**Product**
A light linear guide: a straight rail with a carriage that travels along it, sold as a ready unit to builders of small machines.

**Who needs it and why**
- Builders of jigs, sliding doors, camera slides and small CNC axes.
- They need smooth, play-free travel without the weight and price of a precision steel guide.
- The host machine supplies the drive and the end stops.

**Goals and limits**
- Volume: 10,000 a year.
- Works cost: at most €60 a unit.
- Travel: at least 175 mm with the whole carriage on the rail.
- Envelope: at most 32 mm above the bed and 66 mm wide.
- Moving parts clear the bed by at least 2.5 mm.
- Total mass: under 0.8 kg.

**Loads and duty**
- 1,000 N static at the centre of the load face: down, up or sideways, one at a time.
- Or 20 N·m static about the direction of travel, from a load hung 100 mm or more to one side.
- Speed up to 3 m/s.
- Unloaded push under 6 N, with no play that can be felt.

**Must fit**
- Bed: a flat land 300 mm long with one line of five M5 tapped holes, 60 mm apart, the outer ones 30 mm from the ends. Socket head screws from above.
- Load plate: four clearance holes for M5 screws, 38 mm across the travel and 80 mm along it. The screws enter the carriage by 10 mm.

**Environment and service**
- Indoors, with workshop dust and loose chips, which must be pushed off the running tracks.
- At least 0.15 mm of wear can be taken up with the rail bolted down and the load plate on, working from one long side.

---

**What the loads ask**

The hard case is 1,000 N sideways. It acts at the load face, above the running tracks, so it also tries to roll the carriage over. The 20 N·m overhung load does the same. No play and under 6 N of push belong together: the guide must be preloaded and still run freely.

Preloaded sliding pads are the cheapest answer. At a friction coefficient of 0.15, though, 6 N of push allows only 6 / 0.15 = 40 N of total pad force. Pads would need running clearance instead, which is play. The carriage therefore rolls.

**Steel only where it rolls**

A one-piece hardened steel rail is the usual route to stiffness. The rail has about 84 cm³ of metal, which is 0.23 kg in aluminium and 0.66 kg in steel. Steel would take the whole guide from 0.7 to over 1.1 kg, against a limit of 0.8 kg. It would also need its tracks ground, a step that the €60 limit speaks against.

I use an extruded 6063-T6 rail with two hardened 6 mm steel shafts in its flanks. Shafting is sold hardened, ground and chromed, so the precise surface comes by the metre.

The fixing screws set the shaft spacing. An M5 head, 8.5 mm across, sits in a 9.5 mm counterbore. From the centre line outward come 4.75 mm of counterbore, 0.35 mm of wall, 0.15 mm of relief groove and 3 mm of shaft radius. That gives 8.25 mm, so the shafts sit 16.5 mm apart. Wider spacing would lower the roller loads but add metal to both extrusions.

The web is 19.5 mm wide, so each seat reaches 1.5 mm past the shaft's centre. Its mouth is 5.2 mm and holds a 6 mm shaft.

**Eight grooved rollers**

The rollers grip the shafts from outside. Their grooves touch at about 30° above and below the horizontal, so two rows hold the carriage down, up and sideways.

At 3 m/s a roller touching at 7.9 mm radius turns at about 3,600 rpm. A plain bush on a 5 mm pin would rub at 0.95 m/s and need oiling. I buy shielded ball-bearing track rollers, 17 mm across, with a static rating of 920 N.

With 1,000 N sideways, acting 16 mm above the shaft centres:

- Thrust per roller: 1,000 × 16 / 16.5 / 4 = 242 N.
- Radial load in the harder pressed row: 242 / tan 30° + 1,000 / 4 = 670 N.
- Equivalent load, taken as radial + 0.76 × thrust: 854 N.

Three pairs would bring this to 1,139 N and fail. Four pairs stay below the rating, but by only 66 N and before preload. For the 20 N·m, a 200 N weight hung 100 mm off centre gives 20,000 / 16.5 / 4 + 200 / 8 = 328 N of thrust, 568 N radial and 817 N equivalent; three pairs would fail there too, at 1,090 N.

**One body around the rollers**

A top plate with bolted side bars would need its joints aligned at every assembly. One extrusion with two legs needs none, and a die pays at this volume. It is 6063-T6, 100 mm long, 60 mm wide at the top and 58 mm at the legs.

The extruded channel takes out most of the metal, and a 19.5 mm keyseat cutter then cuts a pocket for each roller. The pockets are 21 mm apart, so ribs stay between them. The machined roof, 17 mm above the bed, sets every roller's height without shims.

An axle held only in the roof would bend under 670 N × 4 mm = 2.7 N·m and work its hole in the aluminium. Each axle is therefore also held in a ledge below the roller.

**Taking up play from the left**

The right row is fixed. Its axles screw into the roof and clamp the rollers' inner rings. The left row sits on eccentric axles with 0.25 mm of throw. That is all that a 4.5 mm stem allows if it is to pass through a 5 mm bore.

A thin 8 mm spanner turns the axle's hexagon through an opening under the left leg. An M4 cone-point screw in the left side, 18 mm higher, locks it. The cone bears on the upper flank of a groove in the stem, so the same screw draws the axle up and clamps the inner ring. Slitting the leg and pinching it with a screw would also remove play, but it would tilt the axles.

**Making the pieces**

- Rail: extruded with its upper lips 6° open, sawn, drilled and anodised. The lips are rolled shut on the shafts.
- Shafts: cut from stock shafting and chamfered.
- Body: extruded, sawn, then milled, drilled, reamed and tapped, and anodised. Pockets and axle holes share one set-up, which keeps ledge and roof holes in line.
- Fixed axles: cold headed from 23MnB4, thread rolled, hardened and ground.
- Eccentric axles: turned from 42CrMo4 hexagon bar, so the spanner flats come with the bar.
- End caps: moulded in acetal, one shape for both ends.
- Felt wipers: die-cut from 2 mm polyester felt, 0.2 mm tight round the shafts, and oiled. The model shows them as the shafts press them.
- Bought: rollers, M4 lock screws and M3 cap screws. The cap screws have a locking patch, since the felt under the caps settles.

**Order of assembly**

1. Push the shafts into the rail and roll the lips tight.
2. Pass the rollers up through the body's tunnel and out into their pockets.
3. Screw in the fixed axles while a straight gauge bar presses their rollers outward. This takes up the fits and lines up the row.
4. Fit the eccentric axles at their widest setting, with the lock screws loose.
5. Run the carriage onto the rail, set the preload and lock it.
6. From each end, push a felt wiper and then an end cap onto the rail, and screw them to the body.

**Check against the brief**

- Travel, 175 mm: met. The carriage is 108.9 mm long over its cap screw heads, which leaves 191 mm.
- Envelope, 32 × 66 mm: met, at 29 × 60 mm.
- Bed clearance, 2.5 mm: met, at 3.0 mm under the body and the hexagons.
- Mass, 0.8 kg: met, at 0.707 kg.
- Bed and load plate patterns: met. The rail has five 5.5 mm holes 60 mm apart, the outer ones 30 mm from its ends, and the body has four M5 threads at 38 × 80 mm. The load threads are tapped 11.2 mm deep, for 10 mm of screw, and end above the rollers.
- 1,000 N: to be tested, for the body and for the preload's share. Without preload the rollers carry 854 N of their 920 N.
- 20 N·m: to be tested likewise. Without preload the rollers carry 817 N of their 920 N.
- 3 m/s: to be tested.
- Push under 6 N without play: to be tested, since it depends on the preload set and on the wipers' drag.
- Wear take-up, 0.15 mm: to be tested on the first extrusions. At nominal sizes there is 0.25 mm inward, which leaves 0.10 mm for tolerances and preload.
- Chips and dust: to be tested. The caps pass the shafts with a 0.5 mm gap, so finer dust gets through. Beside the web the gap reaches 2 mm. Behind each cap, an oiled felt wiper therefore touches both shafts. Its edge stands 2 mm outside the centre of each 3 mm shaft radius, so it wipes up to arccos(2 / 3) = 48° above and below the horizontal, past the rollers' tracks at 30°. Beside the web it leaves 0.5 mm, where some dust can still enter the tunnel.
- Cost, €60: not costed. Stock shafting, two extrusions and one cap mould serve it; the wiper felts add to it. Before release, the rollers, axles and machining must be priced at 10,000 a year.

The weak spot is side load. I size the structure for 1,275 N, but the rollers reach their rating at about 1,077 N sideways and would be 18% over at 1,275 N. A fifth pair at the same spacing would put its axles 2 mm from the load threads along the rail. It would need wider spacing, a longer body and two more rollers. This stays open: if preload takes up the margin at 1,000 N, the guide must have that fifth pair or rollers with a higher rating.

The ribs between the pockets are the body's most stressed place. I estimate 154 MPa there at 1,275 N sideways, against 160 MPa yield, still to be tested with the preload set. If they yield, the ribs must be made thicker.

design.py (build123d, millimetres) builds the pieces and their assembly, and ends with product, the parts list, where each made piece names the folder of its shop programs. Its other words: bodies: what moves as one, the first standing still; joins: how the copies of a body hold; joints: a tree, each at 0 in the pose drawn; after: joints that move first; holds_by: the pair that keeps a setting, or hand, or load; couples: gears, screws, belts and cables; order: each copy with the way it comes from, and how far; show: about six seconds of the product at work; stands: false if it is held, hung or bolted down; mounted: what a wall, door or bench holds; set: formed after fitting; comes_out: pulls right out; part_of: the larger machine; carries: the load of its use; yearly: how many are made in a year; spec: the ratings, loads, sizes and flows of such a product.

FILE: design.py
"""Roller linear guide, size 6: an aluminium rail with two steel shafts, and an eight-roller carriage."""
from math import cos, radians, sin, tan

from build123d import *


# Rail and shafts; the rail runs along y
RAIL_L, RAIL_H, WEB_W = 300, 18, 19.5
FOOT_W, FOOT_T = 26, 3
LIP_R, EDGE_R = 1.5, 0.4
LINE_W, LINE_DEPTH = 0.8, 0.3
SLOT_W, SLOT_Z, SLOT_H, MOUTH_W, MOUTH_LEAD = 6.6, 3.2, 3.5, 3.5, 1  # takes a DIN 562 M3 square nut
SHAFT_D, SHAFT_PITCH, SHAFT_Z, SHAFT_CHAMFER = 6, 16.5, 13, 0.3
RELIEF_DEPTH, RELIEF_H = 0.15, 2.4  # lets the lip close on its shaft; shallow, so that no counterbore breaks in
LIP_OPEN = 6  # degrees by which the upper lips stand open as extruded
HOLE_COUNT, HOLE_PITCH = 5, 60
HOLE_D = 5.5  # ISO 273 clearance for an ISO 4762 M5 screw
CBORE_D, CBORE_DEPTH, CBORE_MOUTH = 9.5, 6, 10.6

# Carriage body
CARRIAGE_Y = 40.5
BODY_L, TOP_W, LEG_W = 100, 60, 58
TOP_Z, STEP_Z, UNDER_Z = 29, 19, 3
TOP_CHAMFER, LEG_CHAMFER = 1.7, 2
FLUTE_PITCH, FLUTE_W, FLUTE_DEPTH, FLUTE_ANGLE = 18, 7, 0.5, 35
LOAD_PITCH, LOAD_THREAD = (38, 80), 5  # load face: four ISO 261 M5 threads
LOAD_TAP_DEPTH = 11.2  # takes 10 of screw; the thread ends in the roof, so that no screw reaches a roller
TUNNEL_W, TUNNEL_Z, TUNNEL_R = 25, 19, 1
REBATE_W, REBATE_H = 27, 1  # clears the rail's foot
CHANNEL_W, CHANNEL_Z, CHANNEL_H, CHANNEL_R = 46, 9, 7.5, 3.5  # roller channels in both legs, as extruded; their radius is the ribs' root
POCKET_D, POCKET_X, POCKET_Z = 19.5, 18, 8.8  # one pocket of a keyseat cutter for each roller, with ribs between
ENTRY_W = 6  # slot in the ledge for the cutter's neck
SPANNER_L, SPANNER_Z = 88, 6.3  # opening under the left leg, through which a spanner reaches the eccentrics
DRILL_POINT, THREAD_LEAD = 140, 0.3
THREAD_PITCH = {3: 0.5, 4: 0.7, 5: 0.8}

# Track rollers 5 x 17 x 7/8, with a gothic groove for a 6 mm shaft
ROLLER_BORE, ROLLER_D, ROLLER_W, ROLLER_REACH = 5, 17, 7, 10.5
RING_D, RING_W, RING_PLAY = 8, 8, 0.04
GROOVE_R, CONTACT_ANGLE, RIM_R = 3.2, 30, 0.3
ROW_COUNT, ROLLER_PITCH = 4, 21

# Axles: the head bears in the ledge, the stem in the roof, and the shoulder clamps the inner ring to the roof
JOURNAL_D, JOURNAL_PLAY, STEM_D, AXLE_CHAMFER = 7.5, 0.02, 4.5, 0.2
SEAT_L, SEAT_PLAY, SEAT_LEAD_ANGLE = 7.5, 0.01, 30
# Fixed axles screw into the right leg's roof with 2.5 N m
AXLE_HEAD_H, AXLE_L, AXLE_THREAD, AXLE_TAP_DEPTH, AXLE_KEY, AXLE_KEY_DEPTH = 5.8, 16, 5, 9.2, 3, 3
# Eccentric axles turn in the left leg
THROW = 0.25  # half a turn moves the roller 0.5
PRELOAD_TURN = 10  # the most preload, in degrees past first touch; the axle has no stop face
HEX_AF, HEX_H, JOURNAL_L, STEM_L = 8, 3, 3, 17.4  # for a thin spanner, ISO 272 size 8
STEM_REAM_DEPTH, STEM_DRILL_DEPTH, REAM_STOCK = 9.7, 10.2, 0.2
NECK_D, NECK_W = 2.7, 0.8  # root of the stem's 90 degree groove
# ISO 4027 lock screws in the left side, 0.7 N m: the cone bears on the groove's upper flank, draws the axle up and locks it
LOCK_THREAD, LOCK_L, LOCK_TIP_D, LOCK_TIP_GAP, LOCK_Z = 4, 8, 1, 0.3, 22.5

# End caps
CAP_T, CAP_UNDER_Z, CAP_H, CAP_DRAFT, CAP_R = 2, 3.5, 25, 1, 1
NOTCH_W, NOTCH_Z = 22, 18.6
THROAT_W, THROAT_Z, WIPER_GAP = 23.5, 8.5, 0.5  # the caps only push chips aside; the felts behind them wipe and oil the shafts
FELT_T, FELT_NOTCH_W = 2, 20.5  # cut 0.2 tight round the shafts, drawn as the shafts press them
CAP_SCREW_PITCH, CAP_SCREW_Z, CAP_HOLE_D, CAP_SINK_D = 32, 21.5, 3.4, 6
CAP_THREAD, CAP_HEAD_D, CAP_HEAD_RISE = 3, 5.5, 0.7
CAP_SCREW_L, CAP_TAP_DEPTH = 8, 5.5

AXLE_X = SHAFT_PITCH / 2 + ROLLER_REACH
SHOULDER_Z = SHAFT_Z - RING_W / 2
ROOF_Z = SHOULDER_Z + RING_W
LOCK_X = -AXLE_X - NECK_D / 2 - LOCK_TIP_GAP - LOCK_L
NECK_TOP = LOCK_Z + LOCK_TIP_D / 2 - LOCK_TIP_GAP - SHOULDER_Z
STROKE = RAIL_L - BODY_L - 2 * (FELT_T + CAP_T)
RAIL_HOLES = [(0, (k - (HOLE_COUNT - 1) / 2) * HOLE_PITCH) for k in range(HOLE_COUNT)]
LOAD_HOLES = [(i * LOAD_PITCH[0] / 2, j * LOAD_PITCH[1] / 2) for i, j in ((-1, -1), (1, -1), (1, 1), (-1, 1))]
ROLLER_YS = [(k - (ROW_COUNT - 1) / 2) * ROLLER_PITCH for k in range(ROW_COUNT)]
FIXED_AXLES = [(AXLE_X, y) for y in ROLLER_YS]
ECCENTRICS = [(-AXLE_X, y) for y in ROLLER_YS]
CAP_HOLES = [(i * CAP_SCREW_PITCH / 2, CAP_SCREW_Z) for i in (-1, 1)]
BODY_ENDS = [Rot(0, 0, turn) * Plane.XZ.offset(BODY_L / 2).location for turn in (0, 180)]
ROOF = Pos(0, 0, ROOF_Z) * Rot(180, 0, 0)

ON_EDGE = (Align.CENTER, Align.MIN)
UPWARD = (Align.CENTER, Align.CENTER, Align.MIN)
DOWNWARD = (Align.CENTER, Align.CENTER, Align.MAX)


def point_length(d, angle):
    return d / 2 / tan(radians(angle / 2))


def tap_drill(thread):
    return thread - THREAD_PITCH[thread]


def pilot_depth(thread, tap_depth):
    return tap_depth + 1.5 * THREAD_PITCH[thread]


def corners(sketch, *places):
    """The corners of a symmetric section at these places and at their mirror images."""
    return [v for v in sketch.vertices() if any(abs(abs(v.X) - x) + abs(v.Y - y) < 0.01 for x, y in places)]


def blind_thread(thread, depth, sink_angle=90):
    """A tapped blind hole from z = 0 downward: countersink, thread, pilot and drill point."""
    r, core, pilot = thread / 2, tap_drill(thread) / 2, pilot_depth(thread, depth)
    with BuildPart(mode=Mode.PRIVATE) as hole:
        with BuildSketch(Plane.XZ):
            Polygon((0, 0), (0, -pilot - point_length(2 * core, DRILL_POINT)), (core, -pilot), (core, -depth),
                    (r, -depth), (r, -point_length(2 * THREAD_LEAD, sink_angle)), (r + THREAD_LEAD, 0), align=None)
        revolve(axis=Axis.Z)
    return hole.part


def stem_hole():
    """A reamed blind hole from z = 0 downward: chamfer, bore, pilot and drill point."""
    r, core = STEM_D / 2, (STEM_D - REAM_STOCK) / 2
    with BuildPart(mode=Mode.PRIVATE) as hole:
        with BuildSketch(Plane.XZ):
            Polygon((0, 0), (0, -STEM_DRILL_DEPTH - point_length(2 * core, DRILL_POINT)), (core, -STEM_DRILL_DEPTH),
                    (core, -STEM_REAM_DEPTH), (r, -STEM_REAM_DEPTH), (r, -AXLE_CHAMFER), (r + AXLE_CHAMFER, 0), align=None)
        revolve(axis=Axis.Z)
    return hole.part


def rail_section():
    with BuildSketch() as section:
        Rectangle(FOOT_W, FOOT_T, align=ON_EDGE)
        Rectangle(WEB_W, RAIL_H, align=ON_EDGE)
        fillet(corners(section, (WEB_W / 2, RAIL_H)), LIP_R)
        # T-slot
        Rectangle(MOUTH_W, SLOT_Z, align=ON_EDGE, mode=Mode.SUBTRACT)
        with Locations((0, SLOT_Z)):
            Rectangle(SLOT_W, SLOT_H, align=ON_EDGE, mode=Mode.SUBTRACT)
        chamfer(corners(section, (MOUTH_W / 2, 0)), MOUTH_LEAD)
        fillet(corners(section, (FOOT_W / 2, 0), (FOOT_W / 2, FOOT_T), (WEB_W / 2, FOOT_T),
                       (MOUTH_W / 2, SLOT_Z), (SLOT_W / 2, SLOT_Z), (SLOT_W / 2, SLOT_Z + SLOT_H)), EDGE_R)
        # Shaft seats
        with Locations((0, SHAFT_Z)), GridLocations(SHAFT_PITCH, 0, 2, 1):
            Circle(SHAFT_D / 2, mode=Mode.SUBTRACT)
            RectangleRounded(SHAFT_D + 2 * RELIEF_DEPTH, RELIEF_H, EDGE_R, mode=Mode.SUBTRACT)
        # Centre line
        with Locations((0, RAIL_H)):
            Polygon((-LINE_W / 2, 0), (0, -LINE_DEPTH), (LINE_W / 2, 0), align=None, mode=Mode.SUBTRACT)
    return section.sketch


def make_rail(section=rail_section):
    with BuildPart() as rail:
        with BuildSketch(Plane.XZ):
            add(section())
        extrude(amount=RAIL_L / 2, both=True)
        with Locations((0, 0, RAIL_H)), Locations(*RAIL_HOLES):
            CounterSinkHole(CBORE_D / 2, CBORE_MOUTH / 2, CBORE_DEPTH, 90)
            Hole(HOLE_D / 2)
    return rail.part


def make_shaft():
    with BuildPart() as shaft:
        Cylinder(SHAFT_D / 2, RAIL_L)
        chamfer(shaft.edges().filter_by(GeomType.CIRCLE), SHAFT_CHAMFER)
    return shaft.part


def carriage_outline():
    """The outline that body and end caps share."""
    top, leg = TOP_W / 2, LEG_W / 2
    with BuildSketch() as outline:
        Polygon((0, UNDER_Z), (leg - LEG_CHAMFER, UNDER_Z), (leg, UNDER_Z + LEG_CHAMFER), (leg, STEP_Z),
                (top, STEP_Z + top - leg), (top, TOP_Z - TOP_CHAMFER), (top - TOP_CHAMFER, TOP_Z), (0, TOP_Z), align=None)
        mirror(about=Plane.YZ)
    return outline.sketch


def body_section():
    with BuildSketch() as section:
        add(carriage_outline())
        with Locations((0, TOP_Z)), GridLocations(FLUTE_PITCH, 0, 2, 1):
            Trapezoid(FLUTE_W, FLUTE_DEPTH, FLUTE_ANGLE, rotation=180, align=ON_EDGE, mode=Mode.SUBTRACT)
        RectangleRounded(TUNNEL_W, TUNNEL_Z, TUNNEL_R, align=ON_EDGE, mode=Mode.SUBTRACT)
        RectangleRounded(REBATE_W, UNDER_Z + REBATE_H, EDGE_R, align=ON_EDGE, mode=Mode.SUBTRACT)
        with Locations((0, CHANNEL_Z)):
            RectangleRounded(CHANNEL_W, CHANNEL_H, CHANNEL_R, align=ON_EDGE, mode=Mode.SUBTRACT)
        fillet(corners(section, (REBATE_W / 2, UNDER_Z), (TUNNEL_W / 2, UNDER_Z + REBATE_H),
                       (TUNNEL_W / 2, CHANNEL_Z), (TUNNEL_W / 2, CHANNEL_Z + CHANNEL_H)), EDGE_R)
    return section.sketch


def make_carriage_body():
    with BuildPart() as body:
        with BuildSketch(Plane.XZ):
            add(body_section())
        extrude(amount=BODY_L / 2, both=True)
        # Roller pockets; their roof sets the height of the rollers
        with BuildSketch(Plane.XY.offset(POCKET_Z)), GridLocations(0, ROLLER_PITCH, 1, ROW_COUNT):
            SlotCenterToCenter(2 * POCKET_X, POCKET_D)
        extrude(amount=ROOF_Z - POCKET_Z, mode=Mode.SUBTRACT)
        with BuildSketch(), GridLocations(0, ROLLER_PITCH, 1, ROW_COUNT):
            Rectangle(2 * AXLE_X, ENTRY_W)
        extrude(amount=POCKET_Z, mode=Mode.SUBTRACT)
        Box(LEG_W, SPANNER_L, SPANNER_Z, align=(Align.MAX, Align.CENTER, Align.MIN), mode=Mode.SUBTRACT)
        # Axle holes, in line: reamed H7 in the ledges; in the roof tapped on the right and reamed H7 on the left
        for row, z in ((FIXED_AXLES, UNDER_Z), (ECCENTRICS, SPANNER_Z)):
            with Locations(*row), Locations(Pos(0, 0, z) * Rot(180, 0, 0)):
                CounterSinkHole(JOURNAL_D / 2, JOURNAL_D / 2 + AXLE_CHAMFER, POCKET_Z - z, 90)
        with Locations(*FIXED_AXLES), Locations(ROOF):
            add(blind_thread(AXLE_THREAD, AXLE_TAP_DEPTH, DRILL_POINT), mode=Mode.SUBTRACT)
        with Locations(*ECCENTRICS), Locations(ROOF):
            add(stem_hole(), mode=Mode.SUBTRACT)
        with Locations(*[Pos(-TOP_W / 2, y, LOCK_Z) * Rot(0, -90, 0) for y in ROLLER_YS]):
            CounterSinkHole(LOCK_THREAD / 2, LOCK_THREAD / 2 + THREAD_LEAD, TOP_W / 2 - AXLE_X, 90)
        # Threads for the load and for the caps
        with Locations((0, 0, TOP_Z)), Locations(*LOAD_HOLES):
            CounterSinkHole(LOAD_THREAD / 2, LOAD_THREAD / 2 + THREAD_LEAD, LOAD_TAP_DEPTH, 90)
            Hole(tap_drill(LOAD_THREAD) / 2, TOP_Z - SHAFT_Z)
        with Locations(*BODY_ENDS), Locations(*CAP_HOLES):
            add(blind_thread(CAP_THREAD, CAP_TAP_DEPTH), mode=Mode.SUBTRACT)
    return body.part


def cap_outline():
    """The outline that end caps and felt wipers share."""
    with BuildSketch() as plate:
        add(carriage_outline())
        with Locations((0, CAP_UNDER_Z)):
            Rectangle(TOP_W, CAP_H, align=ON_EDGE, mode=Mode.INTERSECT)
        fillet(plate.vertices(), CAP_R)
    return plate.sketch


def make_end_cap():
    """Lies on its inner face; its y is the height above the bed."""
    with BuildPart() as cap:
        with BuildSketch():
            add(cap_outline())
            RectangleRounded(NOTCH_W, NOTCH_Z, CAP_R, align=ON_EDGE, mode=Mode.SUBTRACT)
            RectangleRounded(THROAT_W, THROAT_Z + CAP_R, CAP_R, align=ON_EDGE, mode=Mode.SUBTRACT)
            with Locations((0, SHAFT_Z)), GridLocations(SHAFT_PITCH, 0, 2, 1):
                Circle(SHAFT_D / 2 + WIPER_GAP, mode=Mode.SUBTRACT)
        extrude(amount=CAP_T, taper=CAP_DRAFT)
        with Locations((0, 0, CAP_T)), Locations(*CAP_HOLES):
            CounterSinkHole(CAP_HOLE_D / 2, CAP_SINK_D / 2, CAP_T, 90)
    return cap.part


def make_felt_wiper():
    """Lies like the end cap that clamps it."""
    with BuildPart() as felt:
        with BuildSketch():
            add(cap_outline())
            RectangleRounded(FELT_NOTCH_W, NOTCH_Z, CAP_R, align=ON_EDGE, mode=Mode.SUBTRACT)
            with Locations((0, SHAFT_Z)), GridLocations(SHAFT_PITCH, 0, 2, 1):
                Circle(SHAFT_D / 2, mode=Mode.SUBTRACT)
            with Locations(*CAP_HOLES):
                Circle(CAP_HOLE_D / 2, mode=Mode.SUBTRACT)
        extrude(amount=FELT_T)
    return felt.part


def axle_stem(throw, journal_l, stem_l):
    """Journal and stem on the z axis; between them the roller's seat, with a cone that picks up the inner ring. z = 0 is the shoulder."""
    r = (STEM_D - JOURNAL_PLAY) / 2
    with BuildPart(mode=Mode.PRIVATE) as stem:
        with Locations((0, throw)):
            Cylinder((ROLLER_BORE - SEAT_PLAY) / 2, SEAT_L, align=UPWARD)
        Cone(r + SEAT_L * tan(radians(SEAT_LEAD_ANGLE)), r, SEAT_L, align=UPWARD, mode=Mode.INTERSECT)
        Cylinder((JOURNAL_D - JOURNAL_PLAY) / 2, journal_l, align=DOWNWARD)
        Cylinder(r, stem_l, align=UPWARD)
        chamfer(stem.edges().sort_by(Axis.Z)[-1], AXLE_CHAMFER)
    return stem.part


def make_fixed_axle():
    with BuildPart() as axle:
        add(axle_stem(0, AXLE_HEAD_H, AXLE_L))
        with Locations((0, 0, AXLE_L)):
            Cylinder(AXLE_THREAD / 2, AXLE_L - SEAT_L - THREAD_PITCH[AXLE_THREAD], align=DOWNWARD)
        chamfer(axle.edges().sort_by(Axis.Z)[-1], THREAD_LEAD)
        with BuildSketch(Plane.XY.offset(-AXLE_HEAD_H)):
            RegularPolygon(AXLE_KEY / 2, 6, major_radius=False)
        extrude(amount=AXLE_KEY_DEPTH, mode=Mode.SUBTRACT)
    return axle.part


def make_eccentric_axle():
    root, flank = NECK_D / 2, (STEM_D - NECK_D) / 2
    with BuildPart() as axle:
        add(axle_stem(THROW, JOURNAL_L, STEM_L))
        with BuildSketch(Plane.XY.offset(-JOURNAL_L)):
            RegularPolygon(HEX_AF / 2, 6, major_radius=False)
        extrude(amount=-HEX_H)
        with BuildSketch(Plane.XZ), Locations((root, NECK_TOP)):
            Polygon((0, 0), (0, -NECK_W), (flank, -NECK_W - flank), (flank, flank), align=None)
        revolve(axis=Axis.Z, mode=Mode.SUBTRACT)
    return axle.part


def make_roller():
    # The grooved outer ring, drawn as one solid with its balls and shields
    shift, angle = GROOVE_R - SHAFT_D / 2, radians(CONTACT_ANGLE)
    with BuildSketch() as groove:
        for side, mode in ((1, Mode.ADD), (-1, Mode.INTERSECT)):
            with Locations((ROLLER_REACH + shift * cos(angle), side * shift * sin(angle))):
                Circle(GROOVE_R, mode=mode)
    with BuildPart() as roller:
        with BuildSketch(Plane.XZ):
            RectangleRounded(ROLLER_D, ROLLER_W, RIM_R)
            split(bisect_by=Plane.YZ)
            add(groove.sketch, mode=Mode.SUBTRACT)
        revolve(axis=Axis.Z)
        Hole((RING_D + RING_PLAY) / 2)
    return roller.part


def make_roller_inner_ring():
    with BuildPart() as ring:
        Cylinder(RING_D / 2, RING_W)
        Hole(ROLLER_BORE / 2)
    return ring.part


def make_lock_screw():
    """ISO 4027 cone-point set screw; z = 0 is the socket's face."""
    r, tip, key, key_depth = LOCK_THREAD / 2, LOCK_TIP_D / 2, 2, 2.5
    with BuildPart() as screw:
        with BuildSketch(Plane.XZ):
            Polygon((0, 0), (0, -LOCK_L), (tip, -LOCK_L), (r, r - tip - LOCK_L), (r, -THREAD_LEAD), (r - THREAD_LEAD, 0), align=None)
        revolve(axis=Axis.Z)
        with BuildSketch():
            RegularPolygon(key / 2, 6, major_radius=False)
        extrude(amount=-key_depth, mode=Mode.SUBTRACT)
    return screw.part


def make_cap_screw():
    """ISO 7047 raised countersunk head; z = 0 is the head's rim."""
    head, shank = CAP_HEAD_D / 2, CAP_THREAD / 2
    cross_l, cross_w, cross_depth, cross_angle = 3.4, 0.7, 1.8, 60
    with BuildPart() as screw:
        with BuildSketch(Plane.XZ):
            with BuildLine():
                Polyline((0, CAP_HEAD_RISE), (0, -CAP_SCREW_L), (shank - THREAD_LEAD, -CAP_SCREW_L),
                         (shank, THREAD_LEAD - CAP_SCREW_L), (shank, shank - head), (head, 0))
                TangentArc((0, CAP_HEAD_RISE), (head, 0), tangent=(1, 0))
            make_face()
        revolve(axis=Axis.Z)
        with BuildSketch(Plane.XZ, Plane.YZ), Locations((0, CAP_HEAD_RISE)):
            Trapezoid(cross_l, cross_depth, cross_angle, rotation=180, align=ON_EDGE)
        extrude(amount=cross_w / 2, both=True, mode=Mode.SUBTRACT)
    return screw.part


def copies(name, numbers):
    return [f"{name}-{n}" for n in numbers]


# The left rollers ride on the eccentric axles and run on Shaft-1; the right ones are fixed and run on Shaft-2.
ROLLERS = [(x, y + THROW) for x, y in ECCENTRICS] + FIXED_AXLES
ALL = range(1, len(ROLLERS) + 1)
LEFT, RIGHT, BOTH = ALL[:ROW_COUNT], ALL[ROW_COUNT:], (1, 2)

if __name__ == "__main__":
    carriage = Pos(0, CARRIAGE_Y)
    shaft, felt, cap, cap_screw = make_shaft(), make_felt_wiper(), make_end_cap(), make_cap_screw()
    axle, eccentric, lock_screw = make_fixed_axle(), make_eccentric_axle(), make_lock_screw()
    roller, inner_ring = make_roller(), make_roller_inner_ring()
    head_rim = FELT_T + CAP_T - (CAP_SINK_D - CAP_HEAD_D) / 2
    assembly = Compound(children=[
        Location() * make_rail(),  # Rail-1
        *[Pos(i * SHAFT_PITCH / 2, 0, SHAFT_Z) * Rot(90, 0, 0) * shaft for i in (-1, 1)],  # Shaft
        carriage * make_carriage_body(),  # Carriage body-1
        *[carriage * Pos(x, y, SHAFT_Z) * roller for x, y in ROLLERS],  # Roller
        *[carriage * Pos(x, y, SHAFT_Z) * inner_ring for x, y in ROLLERS],  # Roller inner ring
        *[carriage * Pos(x, y, SHOULDER_Z) * axle for x, y in FIXED_AXLES],  # Fixed axle
        *[carriage * Pos(x, y, SHOULDER_Z) * eccentric for x, y in ECCENTRICS],  # Eccentric axle
        *[carriage * Pos(LOCK_X, y, LOCK_Z) * Rot(0, -90, 0) * lock_screw for y in ROLLER_YS],  # Lock screw
        *[carriage * end * felt for end in BODY_ENDS],  # Felt wiper
        *[carriage * end * Pos(0, 0, FELT_T) * cap for end in BODY_ENDS],  # End cap
        *[carriage * end * Pos(x, z, head_rim) * cap_screw for end in BODY_ENDS for x, z in CAP_HOLES],  # Cap screw
    ])

TRACK_ROLLER = {"bought": "U-groove track roller bearing LFR50/5-6 2Z, 5 x 17 x 8", "material": "bearing steel 100Cr6", "finish": "steel"}
TRAVEL = [-STROKE / 2 - CARRIAGE_Y, STROKE / 2 - CARRIAGE_Y]
PRELOAD_RANGE = [-PRELOAD_TURN, 180 + PRELOAD_TURN]
LOCK_TURNS = (TOP_W / 2 + LOCK_X + LOCK_L - (LOCK_THREAD - LOCK_TIP_D) / 2) / THREAD_PITCH[LOCK_THREAD]
AXLES = copies("Fixed axle", range(1, ROW_COUNT + 1))
DYNAMIC_LOAD, STATIC_LOAD = 980, 1275
ROLL_MOMENT, PITCH_MOMENT, YAW_MOMENT, LOAD_ARM = 22600, 15700, 17700, 100

product = {
    "name": "Roller linear guide, size 6, 300 mm",
    "yearly": 10000,
    "pieces": {
        "Rail": {"folder": "rail", "material": "aluminium 6063-T6", "finish": "aluminium", "set": True},
        "Shaft": {"folder": "shaft", "material": "hardened shaft steel", "finish": "chrome"},
        "Carriage body": {"folder": "carriage_body", "material": "aluminium 6063-T6", "finish": "aluminium",
                          "threads": [{"male": False, "d": AXLE_THREAD, "pitch": THREAD_PITCH[AXLE_THREAD],
                                       "from": [x, y, ROOF_Z], "to": [x, y, ROOF_Z + AXLE_TAP_DEPTH]}
                                      for x, y in FIXED_AXLES]},
        "End cap": {"folder": "end_cap", "material": "acetal (POM)", "finish": "#2c2c30 plastic"},
        "Felt wiper": {"folder": "felt_wiper", "material": "polyester felt", "finish": "#8c8a84 plastic"},
        "Fixed axle": {"folder": "fixed_axle", "material": "bolt steel 23MnB4", "finish": "blackened steel",
                       "threads": [{"male": True, "d": AXLE_THREAD, "pitch": THREAD_PITCH[AXLE_THREAD],
                                    "from": [0, 0, SEAT_L + THREAD_PITCH[AXLE_THREAD]], "to": [0, 0, AXLE_L]}]},
        "Eccentric axle": {"folder": "eccentric_axle", "material": "alloy steel 42CrMo4", "finish": "blackened steel"},
        "Roller": TRACK_ROLLER,
        "Roller inner ring": TRACK_ROLLER,
        "Lock screw": {"bought": f"cone-point set screw ISO 4027 M{LOCK_THREAD}x{LOCK_L} 45H with locking patch", "material": "steel", "finish": "blackened steel",
                       "threads": [{"male": True, "d": LOCK_THREAD, "pitch": THREAD_PITCH[LOCK_THREAD],
                                    "from": [0, 0, 0], "to": [0, 0, (LOCK_THREAD - LOCK_TIP_D) / 2 - LOCK_L]}]},
        "Cap screw": {"bought": f"raised countersunk screw ISO 7047 M{CAP_THREAD}x{CAP_SCREW_L} with locking patch", "material": "steel", "finish": "blackened steel",
                      "threads": [{"male": True, "d": CAP_THREAD, "pitch": THREAD_PITCH[CAP_THREAD],
                                   "from": [0, 0, (CAP_THREAD - CAP_HEAD_D) / 2], "to": [0, 0, -CAP_SCREW_L]}]},
    },
    "bodies": {
        "rail": ["Rail-1", *copies("Shaft", BOTH)],
        "carriage": ["Carriage body-1", *copies("Felt wiper", BOTH), *copies("End cap", BOTH), *copies("Cap screw", (1, 2, 3, 4)), *AXLES,
                     *copies("Roller inner ring", RIGHT)],
        **{f"eccentric {n}": [f"Eccentric axle-{n}", f"Roller inner ring-{n}"] for n in LEFT},
        **{f"lock screw {n}": [f"Lock screw-{n}"] for n in LEFT},
        **{f"roller {n}": [f"Roller-{n}"] for n in ALL},
    },
    "joins": [[f"Shaft-{n}", "Rail-1", "crimp"] for n in BOTH],  # the rail's lips are rolled tight on the shafts
    "joints": [
        # The rail has no end stops: the carriage runs off either end, and the host machine limits its travel.
        {"name": "travel", "type": "slide", "on": "rail", "moves": "carriage", "at": [0, CARRIAGE_Y, SHAFT_Z],
         "axis": [0, 1, 0], "range": TRAVEL, "comes_out": True},
        # Play is taken up from the left side, on the mounted guide: a spanner holds the axle while a key tightens its lock screw.
        *[{"name": f"lock {n}", "type": "screw", "on": "carriage", "moves": f"lock screw {n}", "at": [LOCK_X, CARRIAGE_Y + y, LOCK_Z],
           "axis": [-1, 0, 0], "pitch": THREAD_PITCH[LOCK_THREAD], "range": [0, 360 * LOCK_TURNS], "comes_out": True}
          for n, y in enumerate(ROLLER_YS, 1)],
        # The roller touches at 0 and 180; the turn beyond is elastic preload, drawn as an overlap
        *[{"name": f"preload {n}", "type": "hinge", "on": "carriage", "moves": f"eccentric {n}", "at": [x, CARRIAGE_Y + y, SHOULDER_Z],
           "axis": [0, 0, 1], "range": PRELOAD_RANGE, "after": {f"lock {n}": 90}, "holds_by": [f"Lock screw-{n}", f"Eccentric axle-{n}"]}
          for n, (x, y) in enumerate(ECCENTRICS, 1)],
        *[{"name": f"spin {n}", "type": "hinge", "on": f"eccentric {n}" if n in LEFT else "carriage", "moves": f"roller {n}",
           "at": [x, CARRIAGE_Y + y, SHAFT_Z], "axis": [0, 0, 1]} for n, (x, y) in enumerate(ROLLERS, 1)],
    ],
    "couples": [{"follows": f"spin {n}", "drive": "travel", "between": [f"Roller-{n}", "Shaft-1" if n in LEFT else "Shaft-2"],
                 "friction": True} for n in ALL],
    "order": [
        {"put": ["Rail-1"]},
        {"put": copies("Shaft", BOTH), "from": [0, -1, 0], "travel": RAIL_L + 5},
        {"group": "carriage", "steps": [
            {"put": ["Carriage body-1"]},
            *[{"put": [f"Roller-{n}", f"Roller inner ring-{n}"], "path": [[-x, 0, 0], [0, 0, -TOP_Z]]} for n, (x, y) in enumerate(ROLLERS, 1)],
            # Tightened while a straight gauge bar presses their rollers outward, which takes up the fits and lines up the row
            {"put": AXLES, "from": [0, 0, -1], "travel": 25},
            {"put": copies("Eccentric axle", LEFT), "from": [0, 0, -1], "travel": 25},
            {"put": copies("Lock screw", LEFT), "from": [-1, 0, 0], "travel": 15}]},
        {"put": ["@carriage"], "from": [0, 1, 0], "travel": TRAVEL[1] + BODY_L + 10},
        {"put": ["Felt wiper-1"], "from": [0, -1, 0], "travel": 10 - TRAVEL[0]},
        {"put": ["End cap-1"], "from": [0, -1, 0], "travel": 10 - TRAVEL[0]},
        {"put": copies("Cap screw", (1, 2)), "from": [0, -1, 0], "travel": 10},
        {"put": ["Felt wiper-2"], "from": [0, 1, 0], "travel": 10 + TRAVEL[1]},
        {"put": ["End cap-2"], "from": [0, 1, 0], "travel": 10 + TRAVEL[1]},
        {"put": copies("Cap screw", (3, 4)), "from": [0, 1, 0], "travel": 10},
    ],
    "show": [{"move": {"travel": TRAVEL[0]}, "seconds": 2}, {"move": {"travel": TRAVEL[1]}, "seconds": 3},
             {"move": {"travel": 0}, "seconds": 1}],
    "carries": [{"on": ["Carriage body-1"], "newtons": DYNAMIC_LOAD}],
    "stands": False,
    "mounted": ["Rail-1"],
    "part_of": "linear axis of a machine",
    "spec": {
        "size": [TOP_W, RAIL_L, TOP_Z],
        "grams": 707,
        "mates": [["Carriage body-1", f"M{LOAD_THREAD}"], ["Carriage body-1", "holes {} x {}".format(*LOAD_PITCH)], ["Rail-1", f"holes {HOLE_PITCH}"]],
        "work": [{"drive": "travel", "by": "hand", "out": "travel", "travel": STROKE}],
        # The side load on the top face is the hardest case: it adds nine tenths of the rated roll moment.
        "loads": [{"on": "Carriage body-1", "newtons": newtons, "way": way, "at": [x, CARRIAGE_Y + y, TOP_Z]} for newtons, way, x, y in (
            (STATIC_LOAD, [0, 0, -1], 0, 0), (STATIC_LOAD, [0, 0, 1], 0, 0), (STATIC_LOAD, [1, 0, 0], 0, 0),
            (ROLL_MOMENT / LOAD_ARM, [0, 0, -1], LOAD_ARM, 0), (PITCH_MOMENT / LOAD_ARM, [0, 0, -1], 0, LOAD_ARM),
            (YAW_MOMENT / LOAD_ARM, [1, 0, 0], 0, LOAD_ARM))],
    },
}
